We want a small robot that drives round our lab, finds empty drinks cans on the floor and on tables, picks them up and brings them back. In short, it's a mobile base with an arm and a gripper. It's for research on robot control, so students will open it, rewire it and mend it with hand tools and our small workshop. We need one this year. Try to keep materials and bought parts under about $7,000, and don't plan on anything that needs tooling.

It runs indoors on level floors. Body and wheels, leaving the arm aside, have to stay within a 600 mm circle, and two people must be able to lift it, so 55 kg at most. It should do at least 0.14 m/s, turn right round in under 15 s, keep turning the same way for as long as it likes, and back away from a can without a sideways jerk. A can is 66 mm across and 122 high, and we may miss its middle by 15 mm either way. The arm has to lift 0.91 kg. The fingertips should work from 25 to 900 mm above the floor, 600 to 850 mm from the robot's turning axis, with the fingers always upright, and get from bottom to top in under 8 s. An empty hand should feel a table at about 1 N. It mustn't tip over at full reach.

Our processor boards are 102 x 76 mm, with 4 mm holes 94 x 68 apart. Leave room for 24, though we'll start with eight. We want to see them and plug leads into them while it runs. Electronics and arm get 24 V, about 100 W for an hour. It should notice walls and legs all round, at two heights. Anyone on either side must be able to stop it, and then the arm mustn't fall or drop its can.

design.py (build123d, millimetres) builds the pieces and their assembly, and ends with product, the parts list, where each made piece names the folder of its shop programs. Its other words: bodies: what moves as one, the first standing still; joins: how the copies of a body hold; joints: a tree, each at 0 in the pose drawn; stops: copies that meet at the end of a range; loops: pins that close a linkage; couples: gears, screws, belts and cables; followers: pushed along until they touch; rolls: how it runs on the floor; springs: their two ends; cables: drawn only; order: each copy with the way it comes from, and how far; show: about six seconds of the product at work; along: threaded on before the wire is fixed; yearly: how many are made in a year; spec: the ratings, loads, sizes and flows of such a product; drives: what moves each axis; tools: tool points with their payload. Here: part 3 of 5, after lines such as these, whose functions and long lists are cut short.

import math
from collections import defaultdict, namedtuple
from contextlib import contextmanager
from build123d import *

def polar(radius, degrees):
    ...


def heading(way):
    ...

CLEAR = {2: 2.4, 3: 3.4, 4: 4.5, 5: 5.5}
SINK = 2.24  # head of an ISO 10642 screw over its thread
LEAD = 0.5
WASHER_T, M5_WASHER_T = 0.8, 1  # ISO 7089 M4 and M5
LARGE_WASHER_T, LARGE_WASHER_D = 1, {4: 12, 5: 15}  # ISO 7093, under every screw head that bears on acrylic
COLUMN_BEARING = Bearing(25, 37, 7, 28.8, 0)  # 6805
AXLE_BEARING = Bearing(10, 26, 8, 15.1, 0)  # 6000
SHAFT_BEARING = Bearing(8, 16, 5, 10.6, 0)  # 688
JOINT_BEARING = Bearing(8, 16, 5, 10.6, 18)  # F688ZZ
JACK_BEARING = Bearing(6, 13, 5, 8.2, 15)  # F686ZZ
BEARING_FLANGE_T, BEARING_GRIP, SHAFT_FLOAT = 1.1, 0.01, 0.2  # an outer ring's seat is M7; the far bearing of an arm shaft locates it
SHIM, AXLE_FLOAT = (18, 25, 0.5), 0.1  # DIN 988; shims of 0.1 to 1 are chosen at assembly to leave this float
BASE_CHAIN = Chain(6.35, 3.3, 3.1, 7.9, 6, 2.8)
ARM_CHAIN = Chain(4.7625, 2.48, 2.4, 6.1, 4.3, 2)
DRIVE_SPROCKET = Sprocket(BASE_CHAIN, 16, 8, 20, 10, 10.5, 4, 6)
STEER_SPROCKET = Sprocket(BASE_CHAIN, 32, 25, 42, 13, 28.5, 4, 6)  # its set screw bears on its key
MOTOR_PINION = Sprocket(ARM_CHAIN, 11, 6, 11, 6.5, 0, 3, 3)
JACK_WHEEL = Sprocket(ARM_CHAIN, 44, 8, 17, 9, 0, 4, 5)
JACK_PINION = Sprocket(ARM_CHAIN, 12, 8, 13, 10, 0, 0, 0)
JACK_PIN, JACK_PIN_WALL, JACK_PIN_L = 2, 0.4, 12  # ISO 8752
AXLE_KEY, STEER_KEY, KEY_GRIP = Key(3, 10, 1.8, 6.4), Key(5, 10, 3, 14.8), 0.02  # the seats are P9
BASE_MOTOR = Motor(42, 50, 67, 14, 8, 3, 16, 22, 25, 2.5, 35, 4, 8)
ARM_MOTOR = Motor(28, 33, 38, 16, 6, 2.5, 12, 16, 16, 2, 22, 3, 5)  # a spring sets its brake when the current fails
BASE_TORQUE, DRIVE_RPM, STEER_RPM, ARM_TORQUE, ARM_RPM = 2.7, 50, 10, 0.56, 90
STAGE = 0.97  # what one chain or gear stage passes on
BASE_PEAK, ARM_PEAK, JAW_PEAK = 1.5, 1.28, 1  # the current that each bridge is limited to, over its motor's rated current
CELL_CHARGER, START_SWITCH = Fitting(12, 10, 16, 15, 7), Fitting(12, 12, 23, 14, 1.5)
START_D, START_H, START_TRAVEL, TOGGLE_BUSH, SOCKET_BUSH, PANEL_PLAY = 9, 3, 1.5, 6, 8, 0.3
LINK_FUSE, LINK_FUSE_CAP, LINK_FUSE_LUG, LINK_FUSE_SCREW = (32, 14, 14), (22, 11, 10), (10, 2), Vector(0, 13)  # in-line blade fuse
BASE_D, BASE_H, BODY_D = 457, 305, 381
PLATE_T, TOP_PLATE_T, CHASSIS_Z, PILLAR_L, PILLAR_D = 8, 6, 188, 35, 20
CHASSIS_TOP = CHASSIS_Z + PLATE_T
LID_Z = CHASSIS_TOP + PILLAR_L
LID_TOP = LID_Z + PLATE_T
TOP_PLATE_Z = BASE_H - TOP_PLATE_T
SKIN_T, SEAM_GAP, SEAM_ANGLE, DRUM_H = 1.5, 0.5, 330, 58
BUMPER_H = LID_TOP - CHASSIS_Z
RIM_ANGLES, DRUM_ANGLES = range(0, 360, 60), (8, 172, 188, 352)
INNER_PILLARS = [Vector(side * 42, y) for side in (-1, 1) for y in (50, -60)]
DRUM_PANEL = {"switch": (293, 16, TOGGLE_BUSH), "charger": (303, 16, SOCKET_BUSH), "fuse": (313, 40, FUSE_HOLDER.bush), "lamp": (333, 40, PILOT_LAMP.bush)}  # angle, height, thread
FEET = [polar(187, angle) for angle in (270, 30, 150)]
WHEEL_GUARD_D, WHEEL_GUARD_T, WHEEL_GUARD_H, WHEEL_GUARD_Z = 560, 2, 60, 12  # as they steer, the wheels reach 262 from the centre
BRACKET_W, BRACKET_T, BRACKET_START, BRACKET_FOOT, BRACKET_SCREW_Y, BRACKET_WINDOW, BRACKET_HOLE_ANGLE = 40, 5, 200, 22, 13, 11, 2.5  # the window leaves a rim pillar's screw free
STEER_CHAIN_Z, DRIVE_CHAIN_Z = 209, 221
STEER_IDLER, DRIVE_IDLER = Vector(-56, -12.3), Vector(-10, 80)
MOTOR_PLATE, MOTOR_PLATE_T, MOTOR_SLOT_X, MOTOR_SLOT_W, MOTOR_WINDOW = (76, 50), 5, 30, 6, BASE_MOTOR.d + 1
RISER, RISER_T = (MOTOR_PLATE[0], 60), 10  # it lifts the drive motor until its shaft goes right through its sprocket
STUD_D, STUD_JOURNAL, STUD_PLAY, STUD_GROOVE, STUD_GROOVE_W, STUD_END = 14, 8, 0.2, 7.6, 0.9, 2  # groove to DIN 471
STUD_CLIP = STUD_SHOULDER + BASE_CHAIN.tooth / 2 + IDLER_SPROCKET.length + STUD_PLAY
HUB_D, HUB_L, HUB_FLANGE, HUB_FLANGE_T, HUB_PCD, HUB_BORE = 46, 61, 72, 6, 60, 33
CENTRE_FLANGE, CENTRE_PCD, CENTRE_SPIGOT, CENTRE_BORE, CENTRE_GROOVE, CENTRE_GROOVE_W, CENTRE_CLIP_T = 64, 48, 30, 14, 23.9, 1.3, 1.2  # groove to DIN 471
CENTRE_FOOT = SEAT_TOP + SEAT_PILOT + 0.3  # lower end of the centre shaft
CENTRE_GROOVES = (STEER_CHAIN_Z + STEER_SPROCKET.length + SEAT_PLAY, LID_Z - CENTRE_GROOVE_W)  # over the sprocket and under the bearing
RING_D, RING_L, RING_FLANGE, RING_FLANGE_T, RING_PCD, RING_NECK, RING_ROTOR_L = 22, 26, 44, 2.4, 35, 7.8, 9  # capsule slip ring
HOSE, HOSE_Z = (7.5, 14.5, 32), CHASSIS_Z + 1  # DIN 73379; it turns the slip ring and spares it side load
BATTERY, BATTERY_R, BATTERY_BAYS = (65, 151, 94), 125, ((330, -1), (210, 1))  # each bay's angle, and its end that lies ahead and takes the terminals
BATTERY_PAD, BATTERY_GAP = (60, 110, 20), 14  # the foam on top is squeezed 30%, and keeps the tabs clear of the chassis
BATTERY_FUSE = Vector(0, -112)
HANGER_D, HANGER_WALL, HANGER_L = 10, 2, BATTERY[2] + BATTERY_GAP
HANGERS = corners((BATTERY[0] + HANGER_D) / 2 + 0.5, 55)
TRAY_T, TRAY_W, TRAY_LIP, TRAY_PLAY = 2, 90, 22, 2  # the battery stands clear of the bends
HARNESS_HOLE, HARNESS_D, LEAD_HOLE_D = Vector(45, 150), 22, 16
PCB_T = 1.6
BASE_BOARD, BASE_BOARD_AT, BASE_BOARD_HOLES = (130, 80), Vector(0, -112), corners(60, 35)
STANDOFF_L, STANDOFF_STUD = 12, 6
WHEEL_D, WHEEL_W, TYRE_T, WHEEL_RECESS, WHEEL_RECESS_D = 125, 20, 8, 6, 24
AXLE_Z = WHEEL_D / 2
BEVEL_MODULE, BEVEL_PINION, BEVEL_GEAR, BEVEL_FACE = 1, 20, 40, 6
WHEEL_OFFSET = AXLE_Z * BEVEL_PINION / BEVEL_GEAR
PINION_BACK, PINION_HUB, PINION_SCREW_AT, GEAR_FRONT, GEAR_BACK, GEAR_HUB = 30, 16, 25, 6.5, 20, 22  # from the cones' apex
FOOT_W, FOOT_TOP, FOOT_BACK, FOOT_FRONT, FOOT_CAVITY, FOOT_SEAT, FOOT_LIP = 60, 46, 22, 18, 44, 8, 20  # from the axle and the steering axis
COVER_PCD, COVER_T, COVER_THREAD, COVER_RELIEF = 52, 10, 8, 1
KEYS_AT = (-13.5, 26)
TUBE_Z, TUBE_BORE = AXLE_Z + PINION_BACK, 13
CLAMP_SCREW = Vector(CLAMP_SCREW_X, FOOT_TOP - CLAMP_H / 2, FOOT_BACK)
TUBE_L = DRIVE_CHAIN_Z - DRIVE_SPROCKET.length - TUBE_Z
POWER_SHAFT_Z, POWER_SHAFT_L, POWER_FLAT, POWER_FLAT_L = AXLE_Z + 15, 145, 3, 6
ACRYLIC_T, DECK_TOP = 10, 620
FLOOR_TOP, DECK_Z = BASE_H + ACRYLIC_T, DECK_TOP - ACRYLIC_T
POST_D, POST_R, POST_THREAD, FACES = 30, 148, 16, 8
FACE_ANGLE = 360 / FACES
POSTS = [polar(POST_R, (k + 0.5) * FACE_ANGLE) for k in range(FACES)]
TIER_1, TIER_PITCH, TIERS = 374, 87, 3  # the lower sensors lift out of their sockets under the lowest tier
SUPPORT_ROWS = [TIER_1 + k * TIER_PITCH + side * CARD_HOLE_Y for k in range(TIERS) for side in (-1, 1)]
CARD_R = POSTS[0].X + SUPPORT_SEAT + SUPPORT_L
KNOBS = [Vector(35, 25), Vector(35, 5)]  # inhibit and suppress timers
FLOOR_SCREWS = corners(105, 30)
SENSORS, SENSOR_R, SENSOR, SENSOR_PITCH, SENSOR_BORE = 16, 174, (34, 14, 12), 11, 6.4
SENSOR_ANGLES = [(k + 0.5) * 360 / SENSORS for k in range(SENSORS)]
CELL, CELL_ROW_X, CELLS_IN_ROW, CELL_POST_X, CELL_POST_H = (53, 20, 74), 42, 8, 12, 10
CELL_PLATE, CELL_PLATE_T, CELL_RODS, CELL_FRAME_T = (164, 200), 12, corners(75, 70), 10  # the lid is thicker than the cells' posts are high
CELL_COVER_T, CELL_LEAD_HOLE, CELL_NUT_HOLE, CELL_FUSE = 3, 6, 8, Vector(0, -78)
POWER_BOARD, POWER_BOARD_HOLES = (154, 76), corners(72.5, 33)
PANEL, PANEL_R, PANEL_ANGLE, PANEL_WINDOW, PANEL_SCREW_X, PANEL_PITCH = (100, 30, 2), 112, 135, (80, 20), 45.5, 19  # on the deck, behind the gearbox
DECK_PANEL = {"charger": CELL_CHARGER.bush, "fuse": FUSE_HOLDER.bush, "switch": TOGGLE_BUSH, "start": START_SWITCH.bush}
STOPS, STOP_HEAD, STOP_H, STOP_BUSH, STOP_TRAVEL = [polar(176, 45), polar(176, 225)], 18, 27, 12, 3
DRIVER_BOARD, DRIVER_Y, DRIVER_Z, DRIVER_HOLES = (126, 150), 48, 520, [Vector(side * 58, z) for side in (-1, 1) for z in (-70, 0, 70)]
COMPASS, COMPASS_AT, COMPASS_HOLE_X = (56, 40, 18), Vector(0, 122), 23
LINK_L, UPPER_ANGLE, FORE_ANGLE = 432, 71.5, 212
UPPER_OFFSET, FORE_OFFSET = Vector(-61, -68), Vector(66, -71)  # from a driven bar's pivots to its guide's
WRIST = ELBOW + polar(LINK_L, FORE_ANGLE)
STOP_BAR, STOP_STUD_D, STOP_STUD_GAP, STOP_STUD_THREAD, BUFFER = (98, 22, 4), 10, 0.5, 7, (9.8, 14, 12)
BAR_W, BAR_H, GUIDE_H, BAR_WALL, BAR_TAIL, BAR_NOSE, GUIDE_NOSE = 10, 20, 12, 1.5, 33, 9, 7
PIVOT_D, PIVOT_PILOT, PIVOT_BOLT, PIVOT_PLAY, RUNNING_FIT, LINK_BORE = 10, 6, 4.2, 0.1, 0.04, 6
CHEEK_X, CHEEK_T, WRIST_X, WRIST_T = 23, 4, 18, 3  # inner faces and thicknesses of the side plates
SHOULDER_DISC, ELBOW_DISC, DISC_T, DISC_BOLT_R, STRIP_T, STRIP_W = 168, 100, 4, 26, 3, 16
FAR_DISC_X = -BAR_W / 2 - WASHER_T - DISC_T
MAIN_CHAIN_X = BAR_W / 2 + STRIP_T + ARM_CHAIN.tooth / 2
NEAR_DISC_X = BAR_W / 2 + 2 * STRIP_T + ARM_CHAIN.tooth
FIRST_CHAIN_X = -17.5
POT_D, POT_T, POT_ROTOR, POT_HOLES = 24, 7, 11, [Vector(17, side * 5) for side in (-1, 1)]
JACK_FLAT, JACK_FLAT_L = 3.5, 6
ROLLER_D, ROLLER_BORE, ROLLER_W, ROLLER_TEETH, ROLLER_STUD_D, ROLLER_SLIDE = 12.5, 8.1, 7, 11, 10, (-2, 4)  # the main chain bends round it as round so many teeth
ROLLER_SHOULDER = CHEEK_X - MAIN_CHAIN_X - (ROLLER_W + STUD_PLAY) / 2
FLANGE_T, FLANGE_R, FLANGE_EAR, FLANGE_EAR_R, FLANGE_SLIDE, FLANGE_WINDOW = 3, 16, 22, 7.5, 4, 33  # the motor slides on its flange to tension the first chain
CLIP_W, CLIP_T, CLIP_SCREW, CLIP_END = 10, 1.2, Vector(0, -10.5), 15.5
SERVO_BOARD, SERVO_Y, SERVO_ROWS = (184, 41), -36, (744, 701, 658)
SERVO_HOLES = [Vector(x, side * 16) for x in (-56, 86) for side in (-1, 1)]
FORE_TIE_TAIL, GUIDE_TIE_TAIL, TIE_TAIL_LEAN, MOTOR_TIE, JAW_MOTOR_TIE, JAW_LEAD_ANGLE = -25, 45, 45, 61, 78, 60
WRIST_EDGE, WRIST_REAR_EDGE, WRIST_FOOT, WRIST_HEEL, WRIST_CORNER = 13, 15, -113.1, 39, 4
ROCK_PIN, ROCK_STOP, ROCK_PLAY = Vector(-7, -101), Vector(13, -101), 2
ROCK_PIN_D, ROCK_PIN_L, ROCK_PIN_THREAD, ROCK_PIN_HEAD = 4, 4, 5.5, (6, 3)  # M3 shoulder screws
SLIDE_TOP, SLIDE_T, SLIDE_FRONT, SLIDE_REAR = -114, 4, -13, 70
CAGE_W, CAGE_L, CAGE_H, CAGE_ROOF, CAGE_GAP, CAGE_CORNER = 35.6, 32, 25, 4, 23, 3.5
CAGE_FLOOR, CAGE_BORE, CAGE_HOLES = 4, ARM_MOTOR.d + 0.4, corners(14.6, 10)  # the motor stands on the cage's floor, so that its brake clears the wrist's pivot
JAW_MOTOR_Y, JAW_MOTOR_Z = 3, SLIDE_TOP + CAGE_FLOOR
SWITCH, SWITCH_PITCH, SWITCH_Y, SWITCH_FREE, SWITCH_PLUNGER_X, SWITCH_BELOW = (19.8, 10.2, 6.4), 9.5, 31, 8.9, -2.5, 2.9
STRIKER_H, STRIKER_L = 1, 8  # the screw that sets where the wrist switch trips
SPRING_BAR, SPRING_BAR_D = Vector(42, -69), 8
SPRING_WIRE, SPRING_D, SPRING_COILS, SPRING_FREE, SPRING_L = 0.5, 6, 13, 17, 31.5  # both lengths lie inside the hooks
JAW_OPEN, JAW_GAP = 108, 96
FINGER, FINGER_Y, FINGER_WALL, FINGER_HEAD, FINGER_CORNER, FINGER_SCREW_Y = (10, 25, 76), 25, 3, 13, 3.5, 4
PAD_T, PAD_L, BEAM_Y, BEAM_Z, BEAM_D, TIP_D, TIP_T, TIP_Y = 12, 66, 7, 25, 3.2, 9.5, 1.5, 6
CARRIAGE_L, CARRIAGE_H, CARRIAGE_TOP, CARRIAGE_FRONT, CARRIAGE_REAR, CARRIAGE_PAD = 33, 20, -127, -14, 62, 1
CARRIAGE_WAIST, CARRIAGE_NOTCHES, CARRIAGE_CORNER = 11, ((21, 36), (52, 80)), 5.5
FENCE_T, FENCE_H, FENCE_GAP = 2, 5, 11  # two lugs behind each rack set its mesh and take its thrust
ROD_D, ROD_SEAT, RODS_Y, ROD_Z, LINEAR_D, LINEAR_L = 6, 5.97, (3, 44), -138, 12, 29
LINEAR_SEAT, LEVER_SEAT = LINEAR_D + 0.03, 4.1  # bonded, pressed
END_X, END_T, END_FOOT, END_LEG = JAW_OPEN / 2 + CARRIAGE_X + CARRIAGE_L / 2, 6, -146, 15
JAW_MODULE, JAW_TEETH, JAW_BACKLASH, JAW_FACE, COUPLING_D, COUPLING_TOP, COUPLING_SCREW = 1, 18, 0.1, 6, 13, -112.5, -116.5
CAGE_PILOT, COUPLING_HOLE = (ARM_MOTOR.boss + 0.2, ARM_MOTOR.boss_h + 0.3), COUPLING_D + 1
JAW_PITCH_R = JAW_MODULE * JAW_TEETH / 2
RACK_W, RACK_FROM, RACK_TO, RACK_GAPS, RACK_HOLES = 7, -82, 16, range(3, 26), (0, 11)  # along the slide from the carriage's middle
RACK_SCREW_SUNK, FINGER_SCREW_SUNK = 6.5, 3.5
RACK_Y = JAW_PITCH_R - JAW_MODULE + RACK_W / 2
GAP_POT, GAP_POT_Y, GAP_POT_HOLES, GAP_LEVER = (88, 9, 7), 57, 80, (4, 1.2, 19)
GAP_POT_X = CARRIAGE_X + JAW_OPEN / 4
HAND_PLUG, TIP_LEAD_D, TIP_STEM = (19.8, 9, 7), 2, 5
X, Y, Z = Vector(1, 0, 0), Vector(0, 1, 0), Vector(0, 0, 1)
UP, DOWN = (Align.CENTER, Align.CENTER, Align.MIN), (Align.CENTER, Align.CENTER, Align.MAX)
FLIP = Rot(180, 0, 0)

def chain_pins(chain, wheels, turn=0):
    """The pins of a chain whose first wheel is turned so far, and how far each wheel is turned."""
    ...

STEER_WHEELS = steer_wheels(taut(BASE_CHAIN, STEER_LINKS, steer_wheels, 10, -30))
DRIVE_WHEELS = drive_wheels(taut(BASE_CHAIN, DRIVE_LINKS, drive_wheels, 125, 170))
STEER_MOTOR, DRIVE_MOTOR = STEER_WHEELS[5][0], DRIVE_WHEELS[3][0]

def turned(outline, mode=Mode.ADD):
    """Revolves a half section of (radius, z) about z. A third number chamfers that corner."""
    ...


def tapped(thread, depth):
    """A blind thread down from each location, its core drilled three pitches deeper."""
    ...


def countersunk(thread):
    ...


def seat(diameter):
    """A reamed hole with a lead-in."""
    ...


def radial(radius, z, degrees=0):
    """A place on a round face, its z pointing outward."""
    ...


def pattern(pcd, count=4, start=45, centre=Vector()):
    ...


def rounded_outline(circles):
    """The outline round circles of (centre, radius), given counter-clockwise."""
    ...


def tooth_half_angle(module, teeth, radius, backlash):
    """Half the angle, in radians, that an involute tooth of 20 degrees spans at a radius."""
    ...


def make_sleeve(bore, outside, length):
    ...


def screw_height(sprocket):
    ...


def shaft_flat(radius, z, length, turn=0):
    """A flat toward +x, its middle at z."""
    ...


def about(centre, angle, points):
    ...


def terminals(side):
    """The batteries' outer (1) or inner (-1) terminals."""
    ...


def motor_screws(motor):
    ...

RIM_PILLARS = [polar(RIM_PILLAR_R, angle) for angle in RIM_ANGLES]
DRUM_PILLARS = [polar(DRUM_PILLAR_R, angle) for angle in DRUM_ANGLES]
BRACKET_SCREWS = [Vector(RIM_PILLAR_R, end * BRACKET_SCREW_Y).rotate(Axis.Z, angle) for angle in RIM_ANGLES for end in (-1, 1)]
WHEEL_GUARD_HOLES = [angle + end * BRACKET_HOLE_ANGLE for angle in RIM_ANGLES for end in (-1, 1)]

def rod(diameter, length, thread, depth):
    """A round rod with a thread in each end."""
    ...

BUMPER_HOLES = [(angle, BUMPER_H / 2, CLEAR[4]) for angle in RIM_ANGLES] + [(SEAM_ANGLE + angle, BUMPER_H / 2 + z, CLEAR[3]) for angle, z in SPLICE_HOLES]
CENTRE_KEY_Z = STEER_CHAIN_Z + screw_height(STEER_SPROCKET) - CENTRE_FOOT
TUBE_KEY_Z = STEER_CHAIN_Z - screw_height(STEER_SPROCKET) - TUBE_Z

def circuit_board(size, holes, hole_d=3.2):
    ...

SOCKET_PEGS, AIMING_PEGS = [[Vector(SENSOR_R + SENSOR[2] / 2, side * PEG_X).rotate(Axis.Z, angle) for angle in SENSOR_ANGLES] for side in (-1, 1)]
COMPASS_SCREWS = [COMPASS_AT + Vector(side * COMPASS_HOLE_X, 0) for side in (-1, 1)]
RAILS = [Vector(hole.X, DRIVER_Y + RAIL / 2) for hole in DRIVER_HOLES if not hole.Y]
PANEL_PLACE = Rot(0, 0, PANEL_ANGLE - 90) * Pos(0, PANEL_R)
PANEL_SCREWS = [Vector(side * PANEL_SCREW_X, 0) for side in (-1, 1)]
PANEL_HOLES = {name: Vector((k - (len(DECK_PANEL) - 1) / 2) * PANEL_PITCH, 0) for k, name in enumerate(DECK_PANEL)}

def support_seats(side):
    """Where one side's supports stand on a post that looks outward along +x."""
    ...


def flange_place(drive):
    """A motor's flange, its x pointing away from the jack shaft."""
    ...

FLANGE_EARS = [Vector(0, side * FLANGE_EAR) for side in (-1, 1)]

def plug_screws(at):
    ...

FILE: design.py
JACK_FLAT_X, JACK_PIN_X = FIRST_CHAIN_X + screw_height(JACK_WHEEL), MAIN_CHAIN_X + screw_height(JACK_PINION)


def make_jack_shaft():
    inner, outer, journal = CHEEK_X - BEARING_FLANGE_T, CHEEK_X + CHEEK_T, JACK_BEARING.bore / 2
    with BuildPart() as shaft:
        turned([(0, -outer), (journal, -outer, LEAD), (journal, -inner), (JACK_PINION.bore / 2, -inner, 0.3), (JACK_PINION.bore / 2, inner - SHAFT_FLOAT, 0.3), (journal, inner - SHAFT_FLOAT),
                (journal, outer, LEAD), (0, outer)])
        shaft_flat(JACK_FLAT, JACK_FLAT_X, JACK_FLAT_L)
        with Locations(radial(0, JACK_PIN_X, 90)):
            Hole(JACK_PIN / 2)
    return shaft.part


def make_servo_board():
    return circuit_board(SERVO_BOARD, SERVO_HOLES)


# Wrist and hand

SWITCH_AT = Vector(SWITCH_Y, SLIDE_TOP + STRIKER_H + SWITCH_FREE)
STRIKER, ANCHOR = Vector(SWITCH[2] / 2 - WRIST_X, SWITCH_Y - SWITCH_PLUNGER_X), Vector(0, SPRING_BAR.X)
SWITCH_SCREWS = plug_screws(SWITCH_AT)
JAW_MOTOR = Vector(0, JAW_MOTOR_Y)
END_SCREWS = [Vector(side * (END_X + END_T / 2), y) for side in (-1, 1) for y in RODS_Y]
GAP_POT_SCREWS = [Vector(GAP_POT_X + side * GAP_POT_HOLES / 2, GAP_POT_Y) for side in (-1, 1)]
RACK_Z = CARRIAGE_TOP + CARRIAGE_PAD


def make_wrist_plate():
    toe, heel = [Vector(y, WRIST_FOOT + WRIST_CORNER) for y in (WRIST_CORNER - WRIST_EDGE, WRIST_HEEL)]
    with BuildPart() as plate:
        extrude(rounded_outline([(Vector(), WRIST_EDGE), (toe, WRIST_CORNER), (heel, WRIST_CORNER), (FORE_OFFSET, WRIST_REAR_EDGE)]), amount=WRIST_T)
        with Locations(Vector(), FORE_OFFSET):
            Hole(PIVOT_BOLT / 2)
        with Locations(ROCK_PIN):
            Hole(ROCK_PIN_D / 2 + 0.015)
        with Locations(ROCK_STOP + Vector(0, ROCK_PLAY / 2)):
            Hole((ROCK_PIN_D + ROCK_PLAY) / 2)
        with Locations(*SWITCH_SCREWS):
            Hole(2 / 2)
        with Locations(SPRING_BAR):
            Hole(CLEAR[3] / 2)
    return plate.part


def make_spring_bar():
    with BuildPart() as bar:
        rod(SPRING_BAR_D, 2 * WRIST_X, 3, 7)
        with Locations(radial(0, WRIST_X, 90)):
            Hole(3 / 2)
    return bar.part


def make_wrist_spring():
    return make_sleeve(SPRING_D - 2 * SPRING_WIRE, SPRING_D, SPRING_L)


def make_motor_cage():
    with BuildPart() as cage:
        Box(CAGE_W, CAGE_L, CAGE_H, align=UP)
        with BuildSketch(Plane.XZ):
            with Locations((0, CAGE_FLOOR)):
                RectangleRounded(CAGE_GAP, CAGE_H - CAGE_ROOF - CAGE_FLOOR, CAGE_CORNER, align=(Align.CENTER, Align.MIN))
        extrude(amount=CAGE_L, both=True, mode=Mode.SUBTRACT)
        with Locations((0, 0, CAGE_FLOOR)):
            Cylinder(CAGE_BORE / 2, CAGE_H, align=UP, mode=Mode.SUBTRACT)
            CounterBoreHole(COUPLING_HOLE / 2, CAGE_PILOT[0] / 2, CAGE_PILOT[1])
        with Locations(*[Pos(hole) * FLIP for hole in pattern(ARM_MOTOR.pcd)]):
            CounterSinkHole(CLEAR[3] / 2, SINK * 3 / 2, CAGE_FLOOR, 90)
        with Locations(*[Location((0, pin.X - JAW_MOTOR_Y, pin.Y - SLIDE_TOP), (0, 90, 0)) for pin in (ROCK_PIN, ROCK_STOP)]):
            Hole(3 / 2)
        with Locations(*[Pos(hole) * FLIP for hole in CAGE_HOLES]):
            tapped(3, 8)
    return cage.part


def make_slide_plate():
    with BuildPart() as plate:
        with BuildSketch():
            with Locations((0, SLIDE_FRONT)):
                RectangleRounded(2 * (END_X + END_T), SLIDE_REAR - SLIDE_FRONT, 1, align=(Align.CENTER, Align.MIN))
            with Locations(JAW_MOTOR):
                Circle(JAW_PITCH_R + JAW_MODULE + 0.5, mode=Mode.SUBTRACT)
            with Locations((GAP_POT_X, GAP_POT_Y)):
                SlotCenterToCenter(JAW_OPEN / 2 + GAP_LEVER[0], SLIDE_T, mode=Mode.SUBTRACT)
        extrude(amount=-SLIDE_T)
        with Locations(*END_SCREWS):
            Hole(CLEAR[3] / 2)
        with Locations(STRIKER, ANCHOR):
            Hole(3 / 2)
        with Locations(*[Pos(hole - Z * SLIDE_T) * FLIP for hole in about(JAW_MOTOR, 0, CAGE_HOLES) + GAP_POT_SCREWS]):
            countersunk(3)
    return plate.part


def make_end_block():
    """Drawn in the arm's plane: a bridge with two legs, into which the rods are pressed."""
    top, span = SLIDE_TOP - SLIDE_T, RODS_Y[1] - RODS_Y[0]
    with BuildPart() as block:
        with BuildSketch():
            with Locations((sum(RODS_Y) / 2, END_FOOT)):
                Rectangle(span + END_LEG, top - END_FOOT, align=(Align.CENTER, Align.MIN))
                RectangleRounded(span - END_LEG, 2 * (top - END_FOOT - END_T), 3, mode=Mode.SUBTRACT)
        extrude(amount=END_T)
        with Locations(*[(y, ROD_Z) for y in RODS_Y]):
            Hole(ROD_SEAT / 2)
        with Locations(*[Location((y, top, END_T / 2), (-90, 0, 0)) for y in RODS_Y]):
            tapped(3, 8)
    return block.part


def rack_screws(side):
    return [Vector(side * x, JAW_MOTOR_Y - side * RACK_Y) for x in RACK_HOLES]


FINGER_SCREWS = [Vector(0, FINGER_Y + side * FINGER_SCREW_Y) for side in (-1, 1)]


def carriage(side):
    """The left carriage (side 1) takes the front rack and the gap potentiometer's lever, the right one the rear rack."""
    with BuildPart() as block:
        with BuildSketch():
            with Locations((0, CARRIAGE_FRONT)):
                Rectangle(CARRIAGE_L, CARRIAGE_REAR - CARRIAGE_FRONT, align=(Align.CENTER, Align.MIN))
            for start, end in CARRIAGE_NOTCHES:
                with Locations((0, (start + end) / 2)), GridLocations(CARRIAGE_WAIST + CARRIAGE_L, 1, 2, 1):
                    RectangleRounded(CARRIAGE_L, end - start, CARRIAGE_CORNER, mode=Mode.SUBTRACT)
        extrude(amount=-CARRIAGE_H)
        with Locations((0, JAW_MOTOR_Y - side * (RACK_Y + FENCE_T / 2))):
            Box(CARRIAGE_L, RACK_W + FENCE_T, CARRIAGE_PAD, align=UP)
        with Locations((0, JAW_MOTOR_Y - side * (RACK_Y + (RACK_W + FENCE_T) / 2))), GridLocations((CARRIAGE_L + FENCE_GAP) / 2, 1, 2, 1):
            Box((CARRIAGE_L - FENCE_GAP) / 2, FENCE_T, FENCE_H, align=UP)
        with Locations(*[Location((0, y, ROD_Z - CARRIAGE_TOP), (0, 90, 0)) for y in RODS_Y]):
            Hole(LINEAR_SEAT / 2)
        with Locations(*[Pos(screw - Z * CARRIAGE_H) * FLIP for screw in rack_screws(side)]):
            CounterBoreHole(CLEAR[3] / 2, 3, RACK_SCREW_SUNK)
        with Locations(*FINGER_SCREWS):
            CounterBoreHole(CLEAR[3] / 2, 3, FINGER_SCREW_SUNK)
        if side > 0:
            with Locations((0, GAP_POT_Y)):
                Hole(LEVER_SEAT / 2)
    return block.part


def make_left_carriage():
    return carriage(1)


def make_right_carriage():
    return carriage(-1)


def make_jaw_rack():
    """Its pitch line is the x axis, and its teeth point to +y."""
    slope, half = math.tan(math.radians(20)), math.pi * JAW_MODULE / 4 + JAW_BACKLASH / 2
    with BuildPart() as rack:
        with BuildSketch():
            with Locations((RACK_FROM, JAW_MODULE)):
                Rectangle(RACK_TO - RACK_FROM, RACK_W, align=(Align.MIN, Align.MAX))
            with Locations(*[(-k * math.pi * JAW_MODULE, 0) for k in RACK_GAPS]):
                Polygon(*[(side * (half + high * slope), high) for side, high in ((-1, -1.25 * JAW_MODULE), (1, -1.25 * JAW_MODULE), (1, JAW_MODULE), (-1, JAW_MODULE))], align=None, mode=Mode.SUBTRACT)
        extrude(amount=JAW_FACE)
        with Locations(*[(x, JAW_PITCH_R - RACK_Y) for x in RACK_HOLES]):
            Hole(3 / 2)
    return rack.part


def make_jaw_pinion():
    """A tooth points along +x."""
    radii = [JAW_PITCH_R + JAW_MODULE * high for high in (-1.25, -0.54, 0.2, 1)]
    flank = lambda side, turn: [polar(radius, turn + side * math.degrees(tooth_half_angle(JAW_MODULE, JAW_TEETH, radius, JAW_BACKLASH))) for radius in radii]
    with BuildPart() as pinion:
        with BuildSketch():
            with BuildLine():
                for k in range(JAW_TEETH):
                    rising, falling, following = flank(-1, k * 360 / JAW_TEETH), flank(1, k * 360 / JAW_TEETH), flank(-1, (k + 1) * 360 / JAW_TEETH)
                    ThreePointArc(*rising[1:])
                    Line(rising[3], falling[3])
                    ThreePointArc(*falling[1:])
                    Polyline(falling[1], falling[0], following[0], following[1])
            make_face()
        extrude(amount=JAW_FACE)
        turned([(0, JAW_FACE), (COUPLING_D / 2, JAW_FACE), (COUPLING_D / 2, COUPLING_TOP - RACK_Z, LEAD), (0, COUPLING_TOP - RACK_Z)])
        with Locations((0, 0, COUPLING_TOP - RACK_Z)):
            seat(ARM_MOTOR.shaft + 0.02)
        with Locations(radial(0, COUPLING_SCREW - RACK_Z)):
            Cylinder(4 / 2, COUPLING_D, align=UP, mode=Mode.SUBTRACT)
    return pinion.part


def finger(side):
    """A channel that hangs along -y and opens toward +z; side says which edge is the rear."""
    thick, wide, long = FINGER
    with BuildPart() as channel:
        Box(wide, long, thick, align=(Align.CENTER, Align.MAX, Align.MIN))
        with BuildSketch(Plane.XY.offset(FINGER_WALL)):
            with Locations((0, -FINGER_HEAD)):
                RectangleRounded(wide - 2 * FINGER_WALL, long - FINGER_HEAD - FINGER_WALL, FINGER_CORNER, align=(Align.CENTER, Align.MAX))
        extrude(amount=thick, mode=Mode.SUBTRACT)
        with Locations((side * BEAM_Y, BEAM_Z - long)):
            Hole(BEAM_D / 2)
        with Locations(*[Location((x, 0, thick / 2), (-90, 0, 0)) for x in (-FINGER_SCREW_Y, FINGER_SCREW_Y)]):
            tapped(3, 9.5)
        with Locations(*[Location((x, -long, thick / 2), (90, 0, 0)) for x in (-TIP_Y, TIP_Y)]):
            Hole(TIP_LEAD_D / 2, 2 * FINGER_WALL)
    return channel.part


def make_left_finger():
    return finger(1)


def make_right_finger():
    return finger(-1)


def make_finger_pad():
    """Sponge rubber: it gives 1 to 3 mm under the grip, and so keeps pressing when the jaws' brake holds them."""
    with BuildPart() as pad:
        with BuildSketch():
            Rectangle(FINGER[1], PAD_L, align=(Align.CENTER, Align.MIN))
            with Locations((BEAM_Y, BEAM_Z)):
                Circle(BEAM_D, mode=Mode.SUBTRACT)
        extrude(amount=PAD_T / 2, both=True)
    return pad.part


# Where each copy stands, what it moves with, and in which order it goes in

places, bodies, joins, open_groups = defaultdict(list), defaultdict(list), [], [[]]
joints, couples, loops, drives, stops, springs = [], [], [], [], [], []
ACROSS = Plane.YZ.location


def place_copy(piece, body, place):
    places[piece].append(place)
    bodies[body].append(name := f"{piece}-{len(places[piece])}")
    return name


def step(names, way=None, travel=30, **words):
    open_groups[-1].append({"put": names, **({"from": [round(v, 4) for v in way], "travel": travel} if way else {}), **words})


def put(piece, body, where, way=None, travel=30, join=None, **words):
    """One copy, or several in one step. join: (the other copy, how)."""
    names = [place_copy(piece, body, place) for place in (where if isinstance(where, list) else [where])]
    step(names, way, travel, **words)
    joins.extend([name, *join] for name in names if join)
    return names if isinstance(where, list) else names[0]


def put_unit(place, way, travel, *parts):
    """The parts of one bought unit, each as (piece, body) or (piece, body, its place in the unit)."""
    names = [place_copy(piece, body, place * (moved[0] if moved else Pos())) for piece, body, *moved in parts]
    step(names, way, travel)
    return names


@contextmanager
def group(name, way, travel):
    open_groups.append([])
    yield
    steps = open_groups.pop()
    open_groups[0].append({"group": name, "steps": steps})
    step(["@" + name], way, travel)


def outward(place):
    return Plane(place).z_dir


def fasten(kind, d, length, body, where):
    """Screws whose heads look along the z of their places. Between metal parts they go in with threadlocker, unless a lock nut follows; no join names it"""
    by_way = defaultdict(list)
    for place in where:
        by_way[tuple(round(v, 4) + 0 for v in outward(place))].append(place)
    return [name for way, some in by_way.items() for name in put(f"{kind} screw M{d}x{length}", body, some, way, length + 2)]


def fasten_acrylic(kind, d, length, where):
    """Screws that bear on acrylic stand on large washers, and go in dry: M5 at 0.8 N m, M4 at 0.4 N m."""
    put(f"Large washer M{d}", "turret", where, outward(where[0]), 10)
    fasten(kind, d, length, "turret", [place * Pos(0, 0, LARGE_WASHER_T) for place in where])


def from_above(z, points):
    return [Pos(point.X, point.Y, z) for point in points]


def from_below(z, points):
    return [place * FLIP for place in from_above(z, points)]


def side(x, point, angle=0):
    """A place in the arm's plane, its z pointing to +x."""
    return Pos(x, point.X, point.Y) * ACROSS * Rot(0, 0, angle)


def fit_bearing(size, place, way, outer_body, inner_body, housing, travel=15):
    """The inner ring's journal is ground to j6, and drawn size on size"""
    outer, inner = put_unit(place, way, travel, (f"Bearing {size} outer ring", outer_body), (f"Bearing {size} inner ring", inner_body))
    joins.append([outer, housing, "press"])
    return inner


def fit_sprocket(piece, sprocket, body, place, way, travel, shaft_radius):
    name = put(piece, body, place, way, travel)
    fasten("Set", sprocket.screw, sprocket.screw_l, body, [place * radial(shaft_radius + sprocket.screw_l, screw_height(sprocket))])
    return name


def fit_key(piece, key, body, shaft_place, diameter, z, shaft):
    place = shaft_place * radial(diameter / 2 - key.deep, z)
    put(piece, body, place, outward(place), 5, (shaft, "press"))


def fit_in_panel(body, place, thick, bush, *parts):
    """A fitting from the panel's face, and its nut from behind."""
    names = put_unit(place, outward(place), 35, *parts)
    put(f"Panel nut M{bush}", body, place * Pos(0, 0, -thick) * FLIP, -outward(place), 30)
    return names


def fit_toggle(body, place, thick):
    put("Toggle switch", body, place * Pos(0, 0, 3 - thick), -outward(place), 20)
    put(f"Panel nut M{TOGGLE_BUSH}", body, place, outward(place), 20)


def hinge(name, on, moves, at, axis, **words):
    joints.append({"name": name, "type": "hinge", "on": on, "moves": moves, "at": list(at), "axis": list(axis), **words})


def arm_hinge(name, on, moves, point, **words):
    hinge(name, on, moves, (0, point.X, point.Y), X, **words)


def chained(follows, drive, follower, driver, chain, **words):
    couples.append({"follows": follows, "drive": drive, "between": [follower, driver], "belt": chain, **words})


def driven(joint, motor, torque, peak, rpm, ratio, stages, brake=False, **words):
    rated = torque * ratio * STAGE ** stages
    drives.append({"joint": joint, "by": motor, "rated": round(rated, 1), "peak": round(peak * rated, 1), "speed": round(6 * rpm / ratio), "brake": brake, **words})


def bearing_hub(name, place, way, turning):
    with group(name, way, 70):
        hub = put("Bearing hub", "base", place)
        rings = [fit_bearing("6805", place * Pos(0, 0, z), outward(place) * end, "base", turning, hub) for z, end in ((0, -1), (HUB_L - COLUMN_BEARING.width, 1))]
    fasten("Cap", 5, 12, "base", [place * hole for hole in from_above(PLATE_T + HUB_FLANGE_T, pattern(HUB_PCD))])
    return rings


def base_motor(name, piece, at, turn, sprocket_place, lifted=False):
    face = CHASSIS_TOP + lifted * RISER_T
    if lifted:
        put("Motor riser", "base", Pos(at.X, at.Y, CHASSIS_TOP), Z, 10)
    with group(name, Z, 170):
        put("Motor plate", "base", Pos(at.X, at.Y, face))
        motor = put_unit(Pos(at.X, at.Y, face), -Z, 30, (piece, "base"), (f"{piece} shaft", name, Rot(0, 0, turn)))
        fasten("Button", 4, 10, "base", from_above(face + MOTOR_PLATE_T, pattern(BASE_MOTOR.pcd, centre=at)))
        sprocket = fit_sprocket("Drive sprocket", DRIVE_SPROCKET, name, Pos(at) * Rot(0, 0, turn) * sprocket_place, Z, 25, BASE_MOTOR.flat)
    put("Washer M5", "base", from_below(CHASSIS_Z, motor_screws(at)), -Z, 10)
    fasten("Cap", 5, 25 if lifted else 16, "base", from_below(CHASSIS_Z - M5_WASHER_T, motor_screws(at)))
    hinge(name, "base", name, at, Z)
    return motor, sprocket


def idler(name, at, turn, sprocket_place):
    stud = put("Idler stud", "base", Pos(at.X, at.Y, CHASSIS_TOP), Z)
    fasten("Cap", 5, 16, "base", from_below(CHASSIS_Z, [at]))
    sprocket = put("Idler sprocket", name, Pos(at) * Rot(0, 0, turn) * sprocket_place, Z)
    put("Circlip 8", "base", Pos(at.X, at.Y, CHASSIS_TOP + STUD_CLIP + 0.05), Z, 5, (stud, "snap"))
    hinge(name, "base", name, at, Z)
    return sprocket

def build_foot(number, at, tube_turn, shaft_turn):
    foot, shaft, wheel = f"foot {number}", f"power shaft {number}", f"wheel {number}"
    centre = Pos(at.X, at.Y, AXLE_Z)
    housing_place = centre * Plane(Vector(), Y, X).location
    axle_place = centre * Rot(-shaft_turn * BEVEL_PINION / BEVEL_GEAR, 0, 0) * Plane(Vector(), Z, -X).location
    shaft_place = Pos(at) * Rot(0, 0, shaft_turn)
    with group(foot, -Z, 100):
        housing = put("Foot housing", foot, housing_place)
        rings = [fit_bearing("6000", axle_place * Pos(0, 0, FOOT_SEAT), X, foot, wheel, housing, 45)]
        with group(f"axle {number}", X, 65):
            axle = put("Axle", wheel, axle_place)
            fit_key("Key", AXLE_KEY, wheel, axle_place, AXLE_BEARING.bore, KEYS_AT[0], axle)
            gear = put("Bevel gear", wheel, axle_place * FLIP, X)
            rings.append(put_unit(housing_place * Pos(0, 0, GEAR_BACK), X, 15, ("Bearing 6000 outer ring", foot), ("Bearing 6000 inner ring", wheel))[1])  # pressed up to the gear
        with group(f"foot cover {number}", X, 15):
            put("Foot cover", foot, housing_place * Pos(0, 0, FOOT_BACK))
            put("Shim ring", foot, housing_place * Pos(0, 0, GEAR_BACK + AXLE_BEARING.width + AXLE_FLOAT), -X, 15)
        fasten("Cap", 3, 16, foot, [housing_place * hole for hole in from_above(FOOT_BACK + COVER_T, pattern(COVER_PCD))])
        joins.extend([ring, axle, "press"] for ring in rings)
        with group(f"steering tube {number}", Z, 40):
            tube = put("Steering tube", foot, Pos(at.X, at.Y, TUBE_Z) * Rot(0, 0, tube_turn), join=(housing, "clamp"))
            rings = [fit_bearing("688", Pos(at.X, at.Y, TUBE_Z + z), Z * end, foot, shaft, tube) for z, end in ((0, -1), (TUBE_L - SHAFT_BEARING.width, 1))]
            power_shaft = put("Power shaft", shaft, shaft_place * Pos(0, 0, POWER_SHAFT_Z), Z, POWER_SHAFT_L)
            joins.extend([ring, power_shaft, "press"] for ring in rings)
            pinion = put("Bevel pinion", shaft, shaft_place * Pos(0, 0, AXLE_Z), -Z, 20)
            fasten("Set", 4, 4, shaft, [shaft_place * radial(POWER_FLAT + 4, AXLE_Z + PINION_SCREW_AT)])
        fasten("Cap", 5, 40, foot, [housing_place * Pos(CLAMP_SCREW)])
        fit_key("Key", AXLE_KEY, wheel, axle_place, AXLE_BEARING.bore, KEYS_AT[1], axle)
        with group(f"wheel and tyre {number}", -X, 25):
            rim = put("Wheel", wheel, axle_place * Pos(0, 0, WHEEL_OFFSET))
            put("Tyre", wheel, axle_place * Pos(0, 0, WHEEL_OFFSET), -X, 25, (rim, "glue"))
        recess = axle_place * Pos(0, 0, WHEEL_OFFSET + WHEEL_W / 2 - WHEEL_RECESS)
        put("Large washer M4", wheel, recess, -X, 10)
        fasten("Cap", 4, 10, wheel, [recess * Pos(0, 0, 1)])
    hinge(foot, "base", foot, at, Z)
    hinge(shaft, foot, shaft, at, Z)
    hinge(wheel, foot, wheel, centre.position, X)
    return tube, pinion, gear


DRUM_FITTINGS = {name: radial(BODY_D / 2, LID_TOP + z, angle) for name, (angle, z, _) in DRUM_PANEL.items()}


def build_base():
    _, steer_turns = chain_pins(BASE_CHAIN, STEER_WHEELS)
    _, drive_turns = chain_pins(BASE_CHAIN, DRIVE_WHEELS)
    hub_up, hub_down = Pos(0, 0, STEER_CHAIN_Z), Pos(0, 0, DRIVE_CHAIN_Z) * FLIP
    chassis = put("Chassis plate", "base", Pos(0, 0, CHASSIS_Z))
    grommets = (("Harness grommet", [HARNESS_HOLE]), ("Lead grommet", terminals(1)))
    for piece, holes in grommets:
        put(piece, "base", from_above(CHASSIS_Z, holes), Z, 12, (chassis, "snap"))
    put("Battery fuse", "base", Pos(BATTERY_FUSE + Z * CHASSIS_Z) * Rot(0, 180, 0), -Z)
    fasten("Button", 3, 8, "base", from_below(CHASSIS_Z - LINK_FUSE_LUG[1], [BATTERY_FUSE + LINK_FUSE_SCREW]))
    hinge("steering", "base", "turret", Vector(), Z)
    rings = [bearing_hub(f"foot hub {k + 1}", Pos(at.X, at.Y, CHASSIS_TOP) * FLIP, -Z, f"foot {k + 1}") for k, at in enumerate(FEET)]
    put("Pillar", "base", [Pos(at.X, at.Y, CHASSIS_TOP) * Rot(0, 0, heading(at)) for at in RIM_PILLARS + INNER_PILLARS], Z)
    fasten("Cap", 5, 16, "base", from_below(CHASSIS_Z, RIM_PILLARS + INNER_PILLARS))
    steer_idler, drive_idler = idler("steering idler", STEER_IDLER, steer_turns[1], hub_up), idler("drive idler", DRIVE_IDLER, drive_turns[2], hub_down)
    steer_motor, steer_pinion = base_motor("steering motor", "Steering gearmotor", STEER_MOTOR, steer_turns[5], hub_up)
    drive_motor, drive_pinion = base_motor("drive motor", "Base gearmotor", DRIVE_MOTOR, drive_turns[3], hub_down, True)
    for angle, end in BATTERY_BAYS:
        bay = Rot(0, 0, angle) * Pos(BATTERY_R, 0, CHASSIS_Z)
        put("Battery pad", "base", bay * FLIP, -Z, 30, (chassis, "glue"))
        put("Gel battery", "base", bay * Pos(0, 0, -BATTERY_GAP) * Rot(0, 0, 90 - 90 * end), -Z, 105)
        put("Hanger", "base", [bay * hole for hole in from_above(-HANGER_L, HANGERS)], -Z)
        put("Battery tray", "base", bay * Pos(0, 0, -HANGER_L), -Z)
        fasten("Cap", 5, 120, "base", [bay * hole for hole in from_below(-HANGER_L - TRAY_T, HANGERS)])
    steered, powered = [], []
    for k, (at, tube_turn, drive_turn) in enumerate(zip(FEET, (*steer_turns[3:5], steer_turns[2]), (*drive_turns[:2], drive_turns[4])), 1):
        tube, pinion, gear = build_foot(k, at, tube_turn, drive_turn)
        keyed = Rot(0, 0, tube_turn)
        joins.extend([ring, tube, "press"] for ring in rings[k - 1])
        fit_key("Steering key", STEER_KEY, f"foot {k}", Pos(at.X, at.Y, TUBE_Z) * keyed, COLUMN_BEARING.bore, TUBE_KEY_Z, tube)
        steered.append(fit_sprocket("Steering sprocket", STEER_SPROCKET, f"foot {k}", Pos(at) * keyed * hub_up * FLIP, Z, 30, COLUMN_BEARING.bore / 2 - STEER_KEY.deep + STEER_KEY.wide))
        powered.append(fit_sprocket("Drive sprocket", DRIVE_SPROCKET, f"power shaft {k}", Pos(at) * Rot(0, 0, drive_turn) * hub_down, Z, 15, POWER_FLAT))
        if k == 1:
            couples.append({"follows": "power shaft 1", "drive": "wheel 1", "ratio": -BEVEL_GEAR / BEVEL_PINION, "between": [pinion, gear]})
        else:
            chained(f"power shaft {k}", "power shaft 1", powered[-1], powered[0], "Drive chain-1", ratio=1)
            couples.append({"follows": f"wheel {k}", "drive": f"power shaft {k}", "ratio": -BEVEL_PINION / BEVEL_GEAR, "between": [gear, pinion]})
    put("Sprocket seat", "base", Pos(0, 0, CHASSIS_TOP), Z)
    centre = put("Steering sprocket", "turret", hub_up, Z)  # its key drives it; it goes without a set screw
    put("Steering chain", "base", Pos(0, 0, STEER_CHAIN_Z), in_place="wound")  # each chain is closed in place with a connecting link
    put("Drive chain", "base", Pos(0, 0, DRIVE_CHAIN_Z), in_place="wound")
    with group("lid", Z, 40):
        lid = put("Lid plate", "base", Pos(0, 0, LID_Z))
        for piece, holes in grommets:
            put(piece, "base", from_above(LID_Z, holes), Z, 12, (lid, "snap"))
        rings = bearing_hub("centre hub", Pos(0, 0, LID_Z), Z, "turret")
        shaft = put("Centre shaft", "turret", Pos(0, 0, CENTRE_FOOT), Z, 90)
        joins.extend([ring, shaft, "press"] for ring in rings)
        hose = put("Slip ring hose", "turret", Pos(0, 0, HOSE_Z), -Z, 15, (shaft, "press"))
        for z in reversed(CENTRE_GROOVES):
            put("Circlip 25", "turret", Pos(0, 0, z + (CENTRE_GROOVE_W - CENTRE_CLIP_T) / 2), -Z, 40, (shaft, "snap"))
        fit_key("Steering key", STEER_KEY, "turret", Pos(0, 0, CENTRE_FOOT), COLUMN_BEARING.bore, CENTRE_KEY_Z, shaft)
        put("Pillar", "base", [Pos(at.X, at.Y, LID_TOP) * Rot(0, 0, heading(at)) for at in DRUM_PILLARS], Z)
        fasten("Cap", 5, 16, "base", from_below(LID_Z, DRUM_PILLARS))
        holes = about(BASE_BOARD_AT, 0, BASE_BOARD_HOLES)
        put("Standoff M3x12", "base", from_above(LID_TOP, holes), Z, 10)
        put("Base board", "base", Pos(BASE_BOARD_AT + Z * (LID_TOP + STANDOFF_L)), Z)
        fasten("Button", 3, 6, "base", from_above(LID_TOP + STANDOFF_L + PCB_T, holes))
    fasten("Sunk", 5, 16, "base", from_above(LID_TOP, RIM_PILLARS + INNER_PILLARS))
    _, rotor = put_unit(Pos(0, 0, CHASSIS_Z), -Z, 35, ("Slip ring", "base"), ("Slip ring rotor", "turret"))
    joins.append([rotor, hose, "press"])
    fasten("Button", 3, 8, "base", from_below(CHASSIS_Z - RING_FLANGE_T, pattern(RING_PCD, 3, 90)))
    put("Splice", "base", Rot(0, 0, SEAM_ANGLE) * Pos(0, 0, CHASSIS_Z + BUMPER_H / 2), polar(1, SEAM_ANGLE), 10)
    put("Bumper", "base", Pos(0, 0, CHASSIS_Z), Z, 120)
    fasten("Button", 3, 5, "base", [radial(BASE_D / 2, CHASSIS_Z + z, angle) for angle, z, _ in BUMPER_HOLES[len(RIM_ANGLES):]])
    fasten("Button", 4, 10, "base", [radial(BASE_D / 2, CHASSIS_Z + BUMPER_H / 2, angle) for angle in RIM_ANGLES])
    put("Guard bracket", "base", [Rot(0, 0, angle) * Pos(0, 0, CHASSIS_Z) for angle in RIM_ANGLES], -Z)
    fasten("Cap", 5, 12, "base", from_below(CHASSIS_Z - BRACKET_T, BRACKET_SCREWS))
    put("Wheel guard", "base", Pos(0, 0, WHEEL_GUARD_Z), -Z, WHEEL_GUARD_H)
    fasten("Button", 4, 8, "base", [radial(WHEEL_GUARD_D / 2, WHEEL_GUARD_Z + WHEEL_GUARD_H / 2, angle) for angle in WHEEL_GUARD_HOLES])
    put("Top plate", "turret", Pos(0, 0, TOP_PLATE_Z), Z)
    fasten("Sunk", 5, 12, "turret", from_above(BASE_H, pattern(CENTRE_PCD)))
    put("Rear drum", "base", Pos(0, 0, LID_TOP), Y, 200)
    with group("front drum", -Y, 200):
        put("Front drum", "base", Pos(0, 0, LID_TOP))
        fit_toggle("base", DRUM_FITTINGS["switch"], SKIN_T + 0.04)
        for piece, name in (("Charging socket", "charger"), ("Fuse holder", "fuse"), ("Pilot lamp", "lamp")):
            bush = DRUM_PANEL[name][2]
            fit_in_panel("base", DRUM_FITTINGS[name], SKIN_T + bush ** 2 / 2 / BODY_D, bush, (piece, "base"))  # the nut's corners bear on the curve
    fasten("Button", 4, 10, "base", [radial(BODY_D / 2, LID_TOP + PILLAR_L / 2, angle) for angle in DRUM_ANGLES])
    for k, sprocket in enumerate(steered, 1):
        chained(f"foot {k}", "steering", sprocket, centre, "Steering chain-1")
    chained("steering motor", "steering", steer_pinion, centre, "Steering chain-1", crossed=True)
    chained("steering idler", "steering", steer_idler, centre, "Steering chain-1", crossed=True)
    chained("drive motor", "power shaft 1", drive_pinion, powered[0], "Drive chain-1")
    chained("drive idler", "power shaft 1", drive_idler, powered[0], "Drive chain-1", crossed=True)
    driven("steering", steer_motor, BASE_TORQUE, BASE_PEAK, STEER_RPM, STEER_SPROCKET.teeth / DRIVE_SPROCKET.teeth, 1)
    driven("wheel 1", drive_motor, BASE_TORQUE, BASE_PEAK, DRIVE_RPM, BEVEL_GEAR / BEVEL_PINION, 2, **{"with": "steering"})


CARDS = [Rot(0, 0, k * FACE_ANGLE) * Pos(CARD_R, 0, TIER_1) * ACROSS for k in range(FACES)]
CELLS = [Vector(side * CELL_ROW_X, (k - (CELLS_IN_ROW - 1) / 2) * CELL[1]) for side in (-1, 1) for k in range(CELLS_IN_ROW)]
CELL_TOP = FLOOR_TOP + CELL[2]
COVER_TOP = CELL_TOP + CELL_PLATE_T + CELL_COVER_T
POWER_BOARD_Z = COVER_TOP + STANDOFF_L
DECK_FITTINGS = {name: PANEL_PLACE * Pos(hole + Z * (DECK_TOP + PANEL[2])) for name, hole in PANEL_HOLES.items()}
DRIVER = Pos(0, DRIVER_Y, DRIVER_Z) * Plane.XZ.location


def sensor_ring(piece, plate, z, way):
    sockets = put("Peg socket", "turret", (from_below if way.Z > 0 else from_above)(z, SOCKET_PEGS), way, 10, (plate, "glue"))
    for angle, socket in zip(SENSOR_ANGLES, sockets):
        place = Rot(0, 0, angle) * Pos(SENSOR_R, 0, z + way.Z * SENSOR[1] / 2) * ACROSS * Rot(0, 0, 90 - 90 * way.Z)
        with group(f"sensor {len(places['Sensor board']) + 1}", way, 10):
            housing = put(piece, "turret", place, join=(socket, "press"))
            put("Sensor board", "turret", place * Pos(0, 0, -PCB_T), -outward(place), 12, (housing, "glue"))


def build_torso():
    post_places = [Pos(at.X, at.Y, FLOOR_TOP) * Rot(0, 0, heading(at)) for at in POSTS]
    with group("torso frame", Z, 20):
        floor = put("Torso floor", "turret", Pos(0, 0, BASE_H))
        put("Post", "turret", post_places, Z)
        fasten_acrylic("Cap", 5, 25, from_below(BASE_H, POSTS))
        put("Cell rod", "turret", from_above(FLOOR_TOP, CELL_RODS), Z)
        fasten_acrylic("Cap", 4, 20, from_below(BASE_H, CELL_RODS))
    fasten_acrylic("Button", 5, 16, from_above(FLOOR_TOP, FLOOR_SCREWS))
    put("Cell frame", "turret", Pos(0, 0, FLOOR_TOP), Z, 300, (floor, "glue"))
    for half in (CELLS[::2], CELLS[1::2]):
        put("Cell", "turret", from_above(FLOOR_TOP, half), Z, 100)
    put("Cell lid", "turret", Pos(0, 0, CELL_TOP), Z, 230)
    with group("cell cover", Z, 230):
        put("Cell cover", "turret", Pos(0, 0, COVER_TOP - CELL_COVER_T))
        put("Standoff M3x12", "turret", from_above(COVER_TOP, POWER_BOARD_HOLES), Z, 10)
        put("Nut M3", "turret", from_below(COVER_TOP - CELL_COVER_T, POWER_BOARD_HOLES), -Z, 10)
        put("Power board", "turret", Pos(0, 0, POWER_BOARD_Z), Z)
        fasten("Button", 3, 6, "turret", from_above(POWER_BOARD_Z + PCB_T, POWER_BOARD_HOLES))
    fasten_acrylic("Button", 4, 25, from_above(COVER_TOP, CELL_RODS))
    put("Battery fuse", "turret", Pos(CELL_FUSE + Z * COVER_TOP), Z)
    fasten("Button", 3, 12, "turret", from_above(COVER_TOP + LINK_FUSE_LUG[1], [CELL_FUSE + LINK_FUSE_SCREW]))
    sensor_ring("Lower sensor housing", floor, FLOOR_TOP, Z)
    supports = []
    for k, card in enumerate(CARDS):
        seats = [post * place for post, hand in ((post_places[k - 1], 1), (post_places[k], -1)) for place in support_seats(hand)]
        supports.append(put("Board support", "turret", seats, outward(card), 10))
    with group("deck", Z, 50):
        deck = put("Deck", "turret", Pos(0, 0, DECK_Z))
        sensor_ring("Upper sensor housing", deck, DECK_Z, -Z)
        put("Compass", "turret", Pos(COMPASS_AT + Z * DECK_Z) * FLIP, -Z)
        fasten("Button", 3, 8, "turret", from_below(DECK_Z - 2, COMPASS_SCREWS))
        put("Driver rail", "turret", from_above(DECK_Z, RAILS), -Z)
        fasten_acrylic("Button", 5, 20, from_above(DECK_TOP, RAILS))
        put("Infrared driver board", "turret", DRIVER, -Y)
        fasten("Button", 3, 8, "turret", [DRIVER * hole for hole in from_above(PCB_T, DRIVER_HOLES)])
        for k, at in enumerate(STOPS, 1):
            switch, knob = put_unit(Pos(at.X, at.Y, DECK_TOP), Z, 35, ("Stop switch", "turret"), ("Stop knob", f"stop knob {k}"))
            put("Panel nut M12", "turret", Pos(at.X, at.Y, DECK_Z) * FLIP, -Z, 25)
            joints.append({"name": f"stop {k}", "type": "slide", "on": "turret", "moves": f"stop knob {k}", "at": [at.X, at.Y, DECK_TOP], "axis": [0, 0, -1], "range": [0, STOP_TRAVEL], "holds_by": [switch, knob]})  # it latches inside
    fasten_acrylic("Button", 5, 25, from_above(DECK_TOP, POSTS))
    with group("switch panel", Z, 40):
        put("Switch panel", "turret", PANEL_PLACE * Pos(0, 0, DECK_TOP))
        fit_toggle("turret", DECK_FITTINGS["switch"], PANEL[2])
        for piece, name in (("Cell charging socket", "charger"), ("Fuse holder", "fuse")):
            fit_in_panel("turret", DECK_FITTINGS[name], PANEL[2], DECK_PANEL[name], (piece, "turret"))
        start = fit_in_panel("turret", DECK_FITTINGS["start"], PANEL[2], START_SWITCH.bush, ("Start switch", "turret"), ("Start button", "start button"))
        joints.append({"name": "start", "type": "slide", "on": "turret", "moves": "start button", "at": list(DECK_FITTINGS["start"].position), "axis": [0, 0, -1], "range": [0, START_TRAVEL], "holds_by": start})  # its spring lies inside
    fasten("Button", 3, 10, "turret", [PANEL_PLACE * screw for screw in from_above(DECK_TOP + PANEL[2], PANEL_SCREWS)])
    for card, its_supports in zip(CARDS, supports):
        board = put("Processor board", "turret", card, outward(card), 15)
        joins.extend([board, its_supports[k], "snap"] for k in (0, 1, len(SUPPORT_ROWS), len(SUPPORT_ROWS) + 1))
        for piece, at in zip(("Bright timer knob", "Black timer knob"), KNOBS):
            put(piece, "turret", card * Pos(at + Z * PCB_T), outward(card), 10, (board, "solder"))


def pivot(bar, body, frame, point, pin):
    """Two bushes in a bar, the pin that they turn on, and its sleeve. The bushes are sold oversize, and drawn as pressed in"""
    for turn, way in ((Pos(), X), (FLIP, -X)):
        put("Pivot bush", body, side(0, point) * turn * Pos(0, 0, BAR_W / 2), way, 6, (bar, "press"))
    put(pin, frame, side(0, point), X, 20)
    put(f"{pin} sleeve", frame, side(0, point) * FLIP, -X, 10)


def pivot_bolt(frame, point):
    fasten("Cap", 4, 60, frame, [side(CHEEK_X + CHEEK_T, point)])
    put("Lock nut M4", frame, side(-CHEEK_X - CHEEK_T, point) * FLIP, -X, 10)


def jack_turn(drive):
    return chain_pins(ARM_CHAIN, drive.main, drive.turn)[1][2]


MOTOR_X = -CHEEK_X - CHEEK_T - FLANGE_T


def arm_joint(name, frame, link, at, drive, plates, bar_piece, pot_angle, plug_at, clip_at, far_end, limits):
    """Motor, two chain stages, driven bar, stops and potentiometer, between the motor plate that is there and the plate that closes them in."""
    title, outside, (motor_plate, closing_piece) = name.capitalize(), CHEEK_X + CHEEK_T, plates
    turn, bearing_end = jack_turn(drive), CHEEK_X + JOINT_BEARING.width - BEARING_FLANGE_T
    motor_turn = chain_pins(ARM_CHAIN, drive.first, turn)[1][1]
    jack_at, motor_at, roller_at, jack, rotor, roller = at + drive.jack, at + drive.motor, at + drive.roller, f"{name} jack shaft", f"{name} motor", f"{name} roller"
    seats = (("F688", at, link), ("F686", jack_at, jack))
    rings = [fit_bearing(size, side(-bearing_end, centre), X, frame, body, motor_plate) for size, centre, body in seats]
    with group(f"{name} stop", X, 15):
        stud = put("Stop stud", frame, side(-CHEEK_X, at + drive.stop))
        buffer = put("Stop buffer", frame, side(LEAD - CHEEK_X, at + drive.stop), X, 15, (stud, "press"))
    fasten("Button", 5, 10, frame, [side(-outside, at + drive.stop) * FLIP])
    flange = side(MOTOR_X, at) * flange_place(drive)
    with group(rotor, -X, 25):
        put("Motor flange", frame, flange)
        motor = put_unit(flange, -X, 20, ("Braked gearmotor", frame), ("Braked gearmotor shaft", rotor, Rot(0, 0, motor_turn - heading(drive.motor - drive.jack))))
        fasten("Button", 3, 6, frame, [flange * hole for hole in from_above(FLANGE_T, pattern(ARM_MOTOR.pcd))])
        motor_pinion = fit_sprocket("Motor pinion", MOTOR_PINION, rotor, side(FIRST_CHAIN_X, motor_at, motor_turn) * FLIP, X, 15, ARM_MOTOR.flat)
    put("Washer M4", frame, [flange * ear for ear in from_below(0, FLANGE_EARS)], -X, 10)
    fasten("Button", 4, 8, frame, [flange * ear for ear in from_below(-WASHER_T, FLANGE_EARS)])
    put("Joint plug", frame, side(-outside, at + plug_at) * FLIP, -X, 10)
    fasten("Cap", 2, 10, frame, [side(-outside - HAND_PLUG[2], hole) * FLIP for hole in plug_screws(at + plug_at)])
    put("Cable clip", frame, side(-outside, at + clip_at, 180) * FLIP, -X, 10)
    fasten("Button", 4, 8, frame, [side(-outside - 2 * CLIP_T, at + clip_at + CLIP_SCREW) * FLIP])
    put("Motor tie", frame, side(MOTOR_X - MOTOR_TIE, motor_at, heading(plug_at - drive.motor)), join=(motor[0], "tie"), in_place="tied")
    with group(jack, X, 20):
        jack_shaft = put("Jack shaft", jack, side(0, jack_at, turn))
        jack_wheel = fit_sprocket("Jack sprocket", JACK_WHEEL, jack, side(FIRST_CHAIN_X, jack_at, turn), -X, 25, JACK_FLAT)
        jack_pinion = put("Jack pinion", jack, side(MAIN_CHAIN_X, jack_at, turn), X, 25)
        pin_place = side(0, jack_at, turn) * radial(JACK_PIN_L / 2, JACK_PIN_X, 90)
        put("Spring pin", jack, pin_place, outward(pin_place), 15, (jack_shaft, "press"))  # drawn closed to its hole
    first_chain = put(f"{title} motor chain", frame, side(FIRST_CHAIN_X, jack_at), in_place="wound")
    on_bar = lambda x: side(x, at, drive.turn)
    bolts = lambda x: [on_bar(x) * Pos(end * DISC_BOLT_R, 0, 0) for end in (-1, 1)]
    with group(link, X, 65):
        shaft = put("Joint shaft", link, on_bar(0))
        put(f"{title} back disc", link, on_bar(FAR_DISC_X), X, 40)
        put("Washer M4", link, bolts(FAR_DISC_X + DISC_T), X, 10)
        with group(f"{link} bar", X, 40):
            bar = put(bar_piece, link, on_bar(0), join=(shaft, "press"))
            put("Bar filler", link, on_bar(0), -Plane(on_bar(0)).x_dir, 70, (bar, "glue"))
        put("Spacer strip", link, on_bar(BAR_W / 2), X)
        sprocket = put(f"{title} sprocket", link, on_bar(MAIN_CHAIN_X), X)
        put("Spacer strip", link, on_bar(NEAR_DISC_X - STRIP_T), X)
        put(f"{title} disc", link, on_bar(NEAR_DISC_X), X)
        stop_bar = put("Stop bar", link, on_bar(FAR_DISC_X - STOP_BAR[2]), -X)
        fasten("Sunk", 4, 30, link, bolts(NEAR_DISC_X + DISC_T))
        pivot(bar, link, far_end[0], at + polar(LINK_L, drive.turn), far_end[1])
    main_chain = put(f"{title} chain", frame, side(MAIN_CHAIN_X, at), in_place="wound")
    with group(f"{name} closing plate", X, 15):
        plate = put(closing_piece, frame, side(CHEEK_X, at))
        rings += [fit_bearing(size, side(bearing_end, centre) * FLIP, -X, frame, body, plate) for size, centre, body in seats]
        post = side(CHEEK_X, roller_at, heading(drive.jack) + 180) * FLIP
        stud = put("Roller stud", frame, post, -X, 10)
        put("Washer M4", frame, side(outside, roller_at), X, 10)
        fasten("Button", 4, 10, frame, [side(outside + WASHER_T, roller_at)])
        tensioner = put("Chain roller", roller, post * Pos(0, 0, ROLLER_SHOULDER + STUD_PLAY / 2), -X, 15)
        put("Circlip 8", frame, post * Pos(0, 0, ROLLER_SHOULDER + ROLLER_W + STUD_PLAY + 0.05), -X, 5, (stud, "snap"))
    joins.extend([ring, seat_on, "press"] for ring, seat_on in zip(rings, (shaft, jack_shaft) * 2))
    _, wiper = put_unit(side(-outside, at, pot_angle) * FLIP, -X, 12, ("Joint potentiometer", frame), ("Joint potentiometer rotor", link, Rot(0, 0, pot_angle - drive.turn)))
    joins.append([wiper, shaft, "press"])
    fasten("Button", 3, 6, frame, [side(-outside - 2, hole) * FLIP for hole in about(at, pot_angle, POT_HOLES)])
    arm_hinge(jack, frame, jack, jack_at)
    arm_hinge(rotor, frame, rotor, motor_at)
    arm_hinge(roller, frame, roller, roller_at)
    chained(jack, name, jack_pinion, sprocket, main_chain)
    chained(roller, name, tensioner, sprocket, main_chain, crossed=True)
    chained(rotor, jack, motor_pinion, jack_wheel, first_chain)
    stops.extend({"joint": name, "at": end, "between": [stop_bar, buffer]} for end in limits)
    driven(name, motor, ARM_TORQUE, ARM_PEAK, ARM_RPM, drive.ratio, 2, True)
    return bar


def guide_bar(piece, body, start, angle, ends, way, travel):
    with group(body, way, travel):
        bar = put(piece, body, side(0, start, angle))
        for (frame, pin), point in zip(ends, (start, start + polar(LINK_L, angle))):
            pivot(bar, body, frame, point, pin)
    arm_hinge(body, ends[0][0], body, start)
    end = start + polar(LINK_L, angle)
    loops.append({"between": [body, ends[1][0]], "at": [0, end.X, end.Y], "axis": list(X)})
    return bar


HAND = Pos(0, WRIST.X, WRIST.Y)
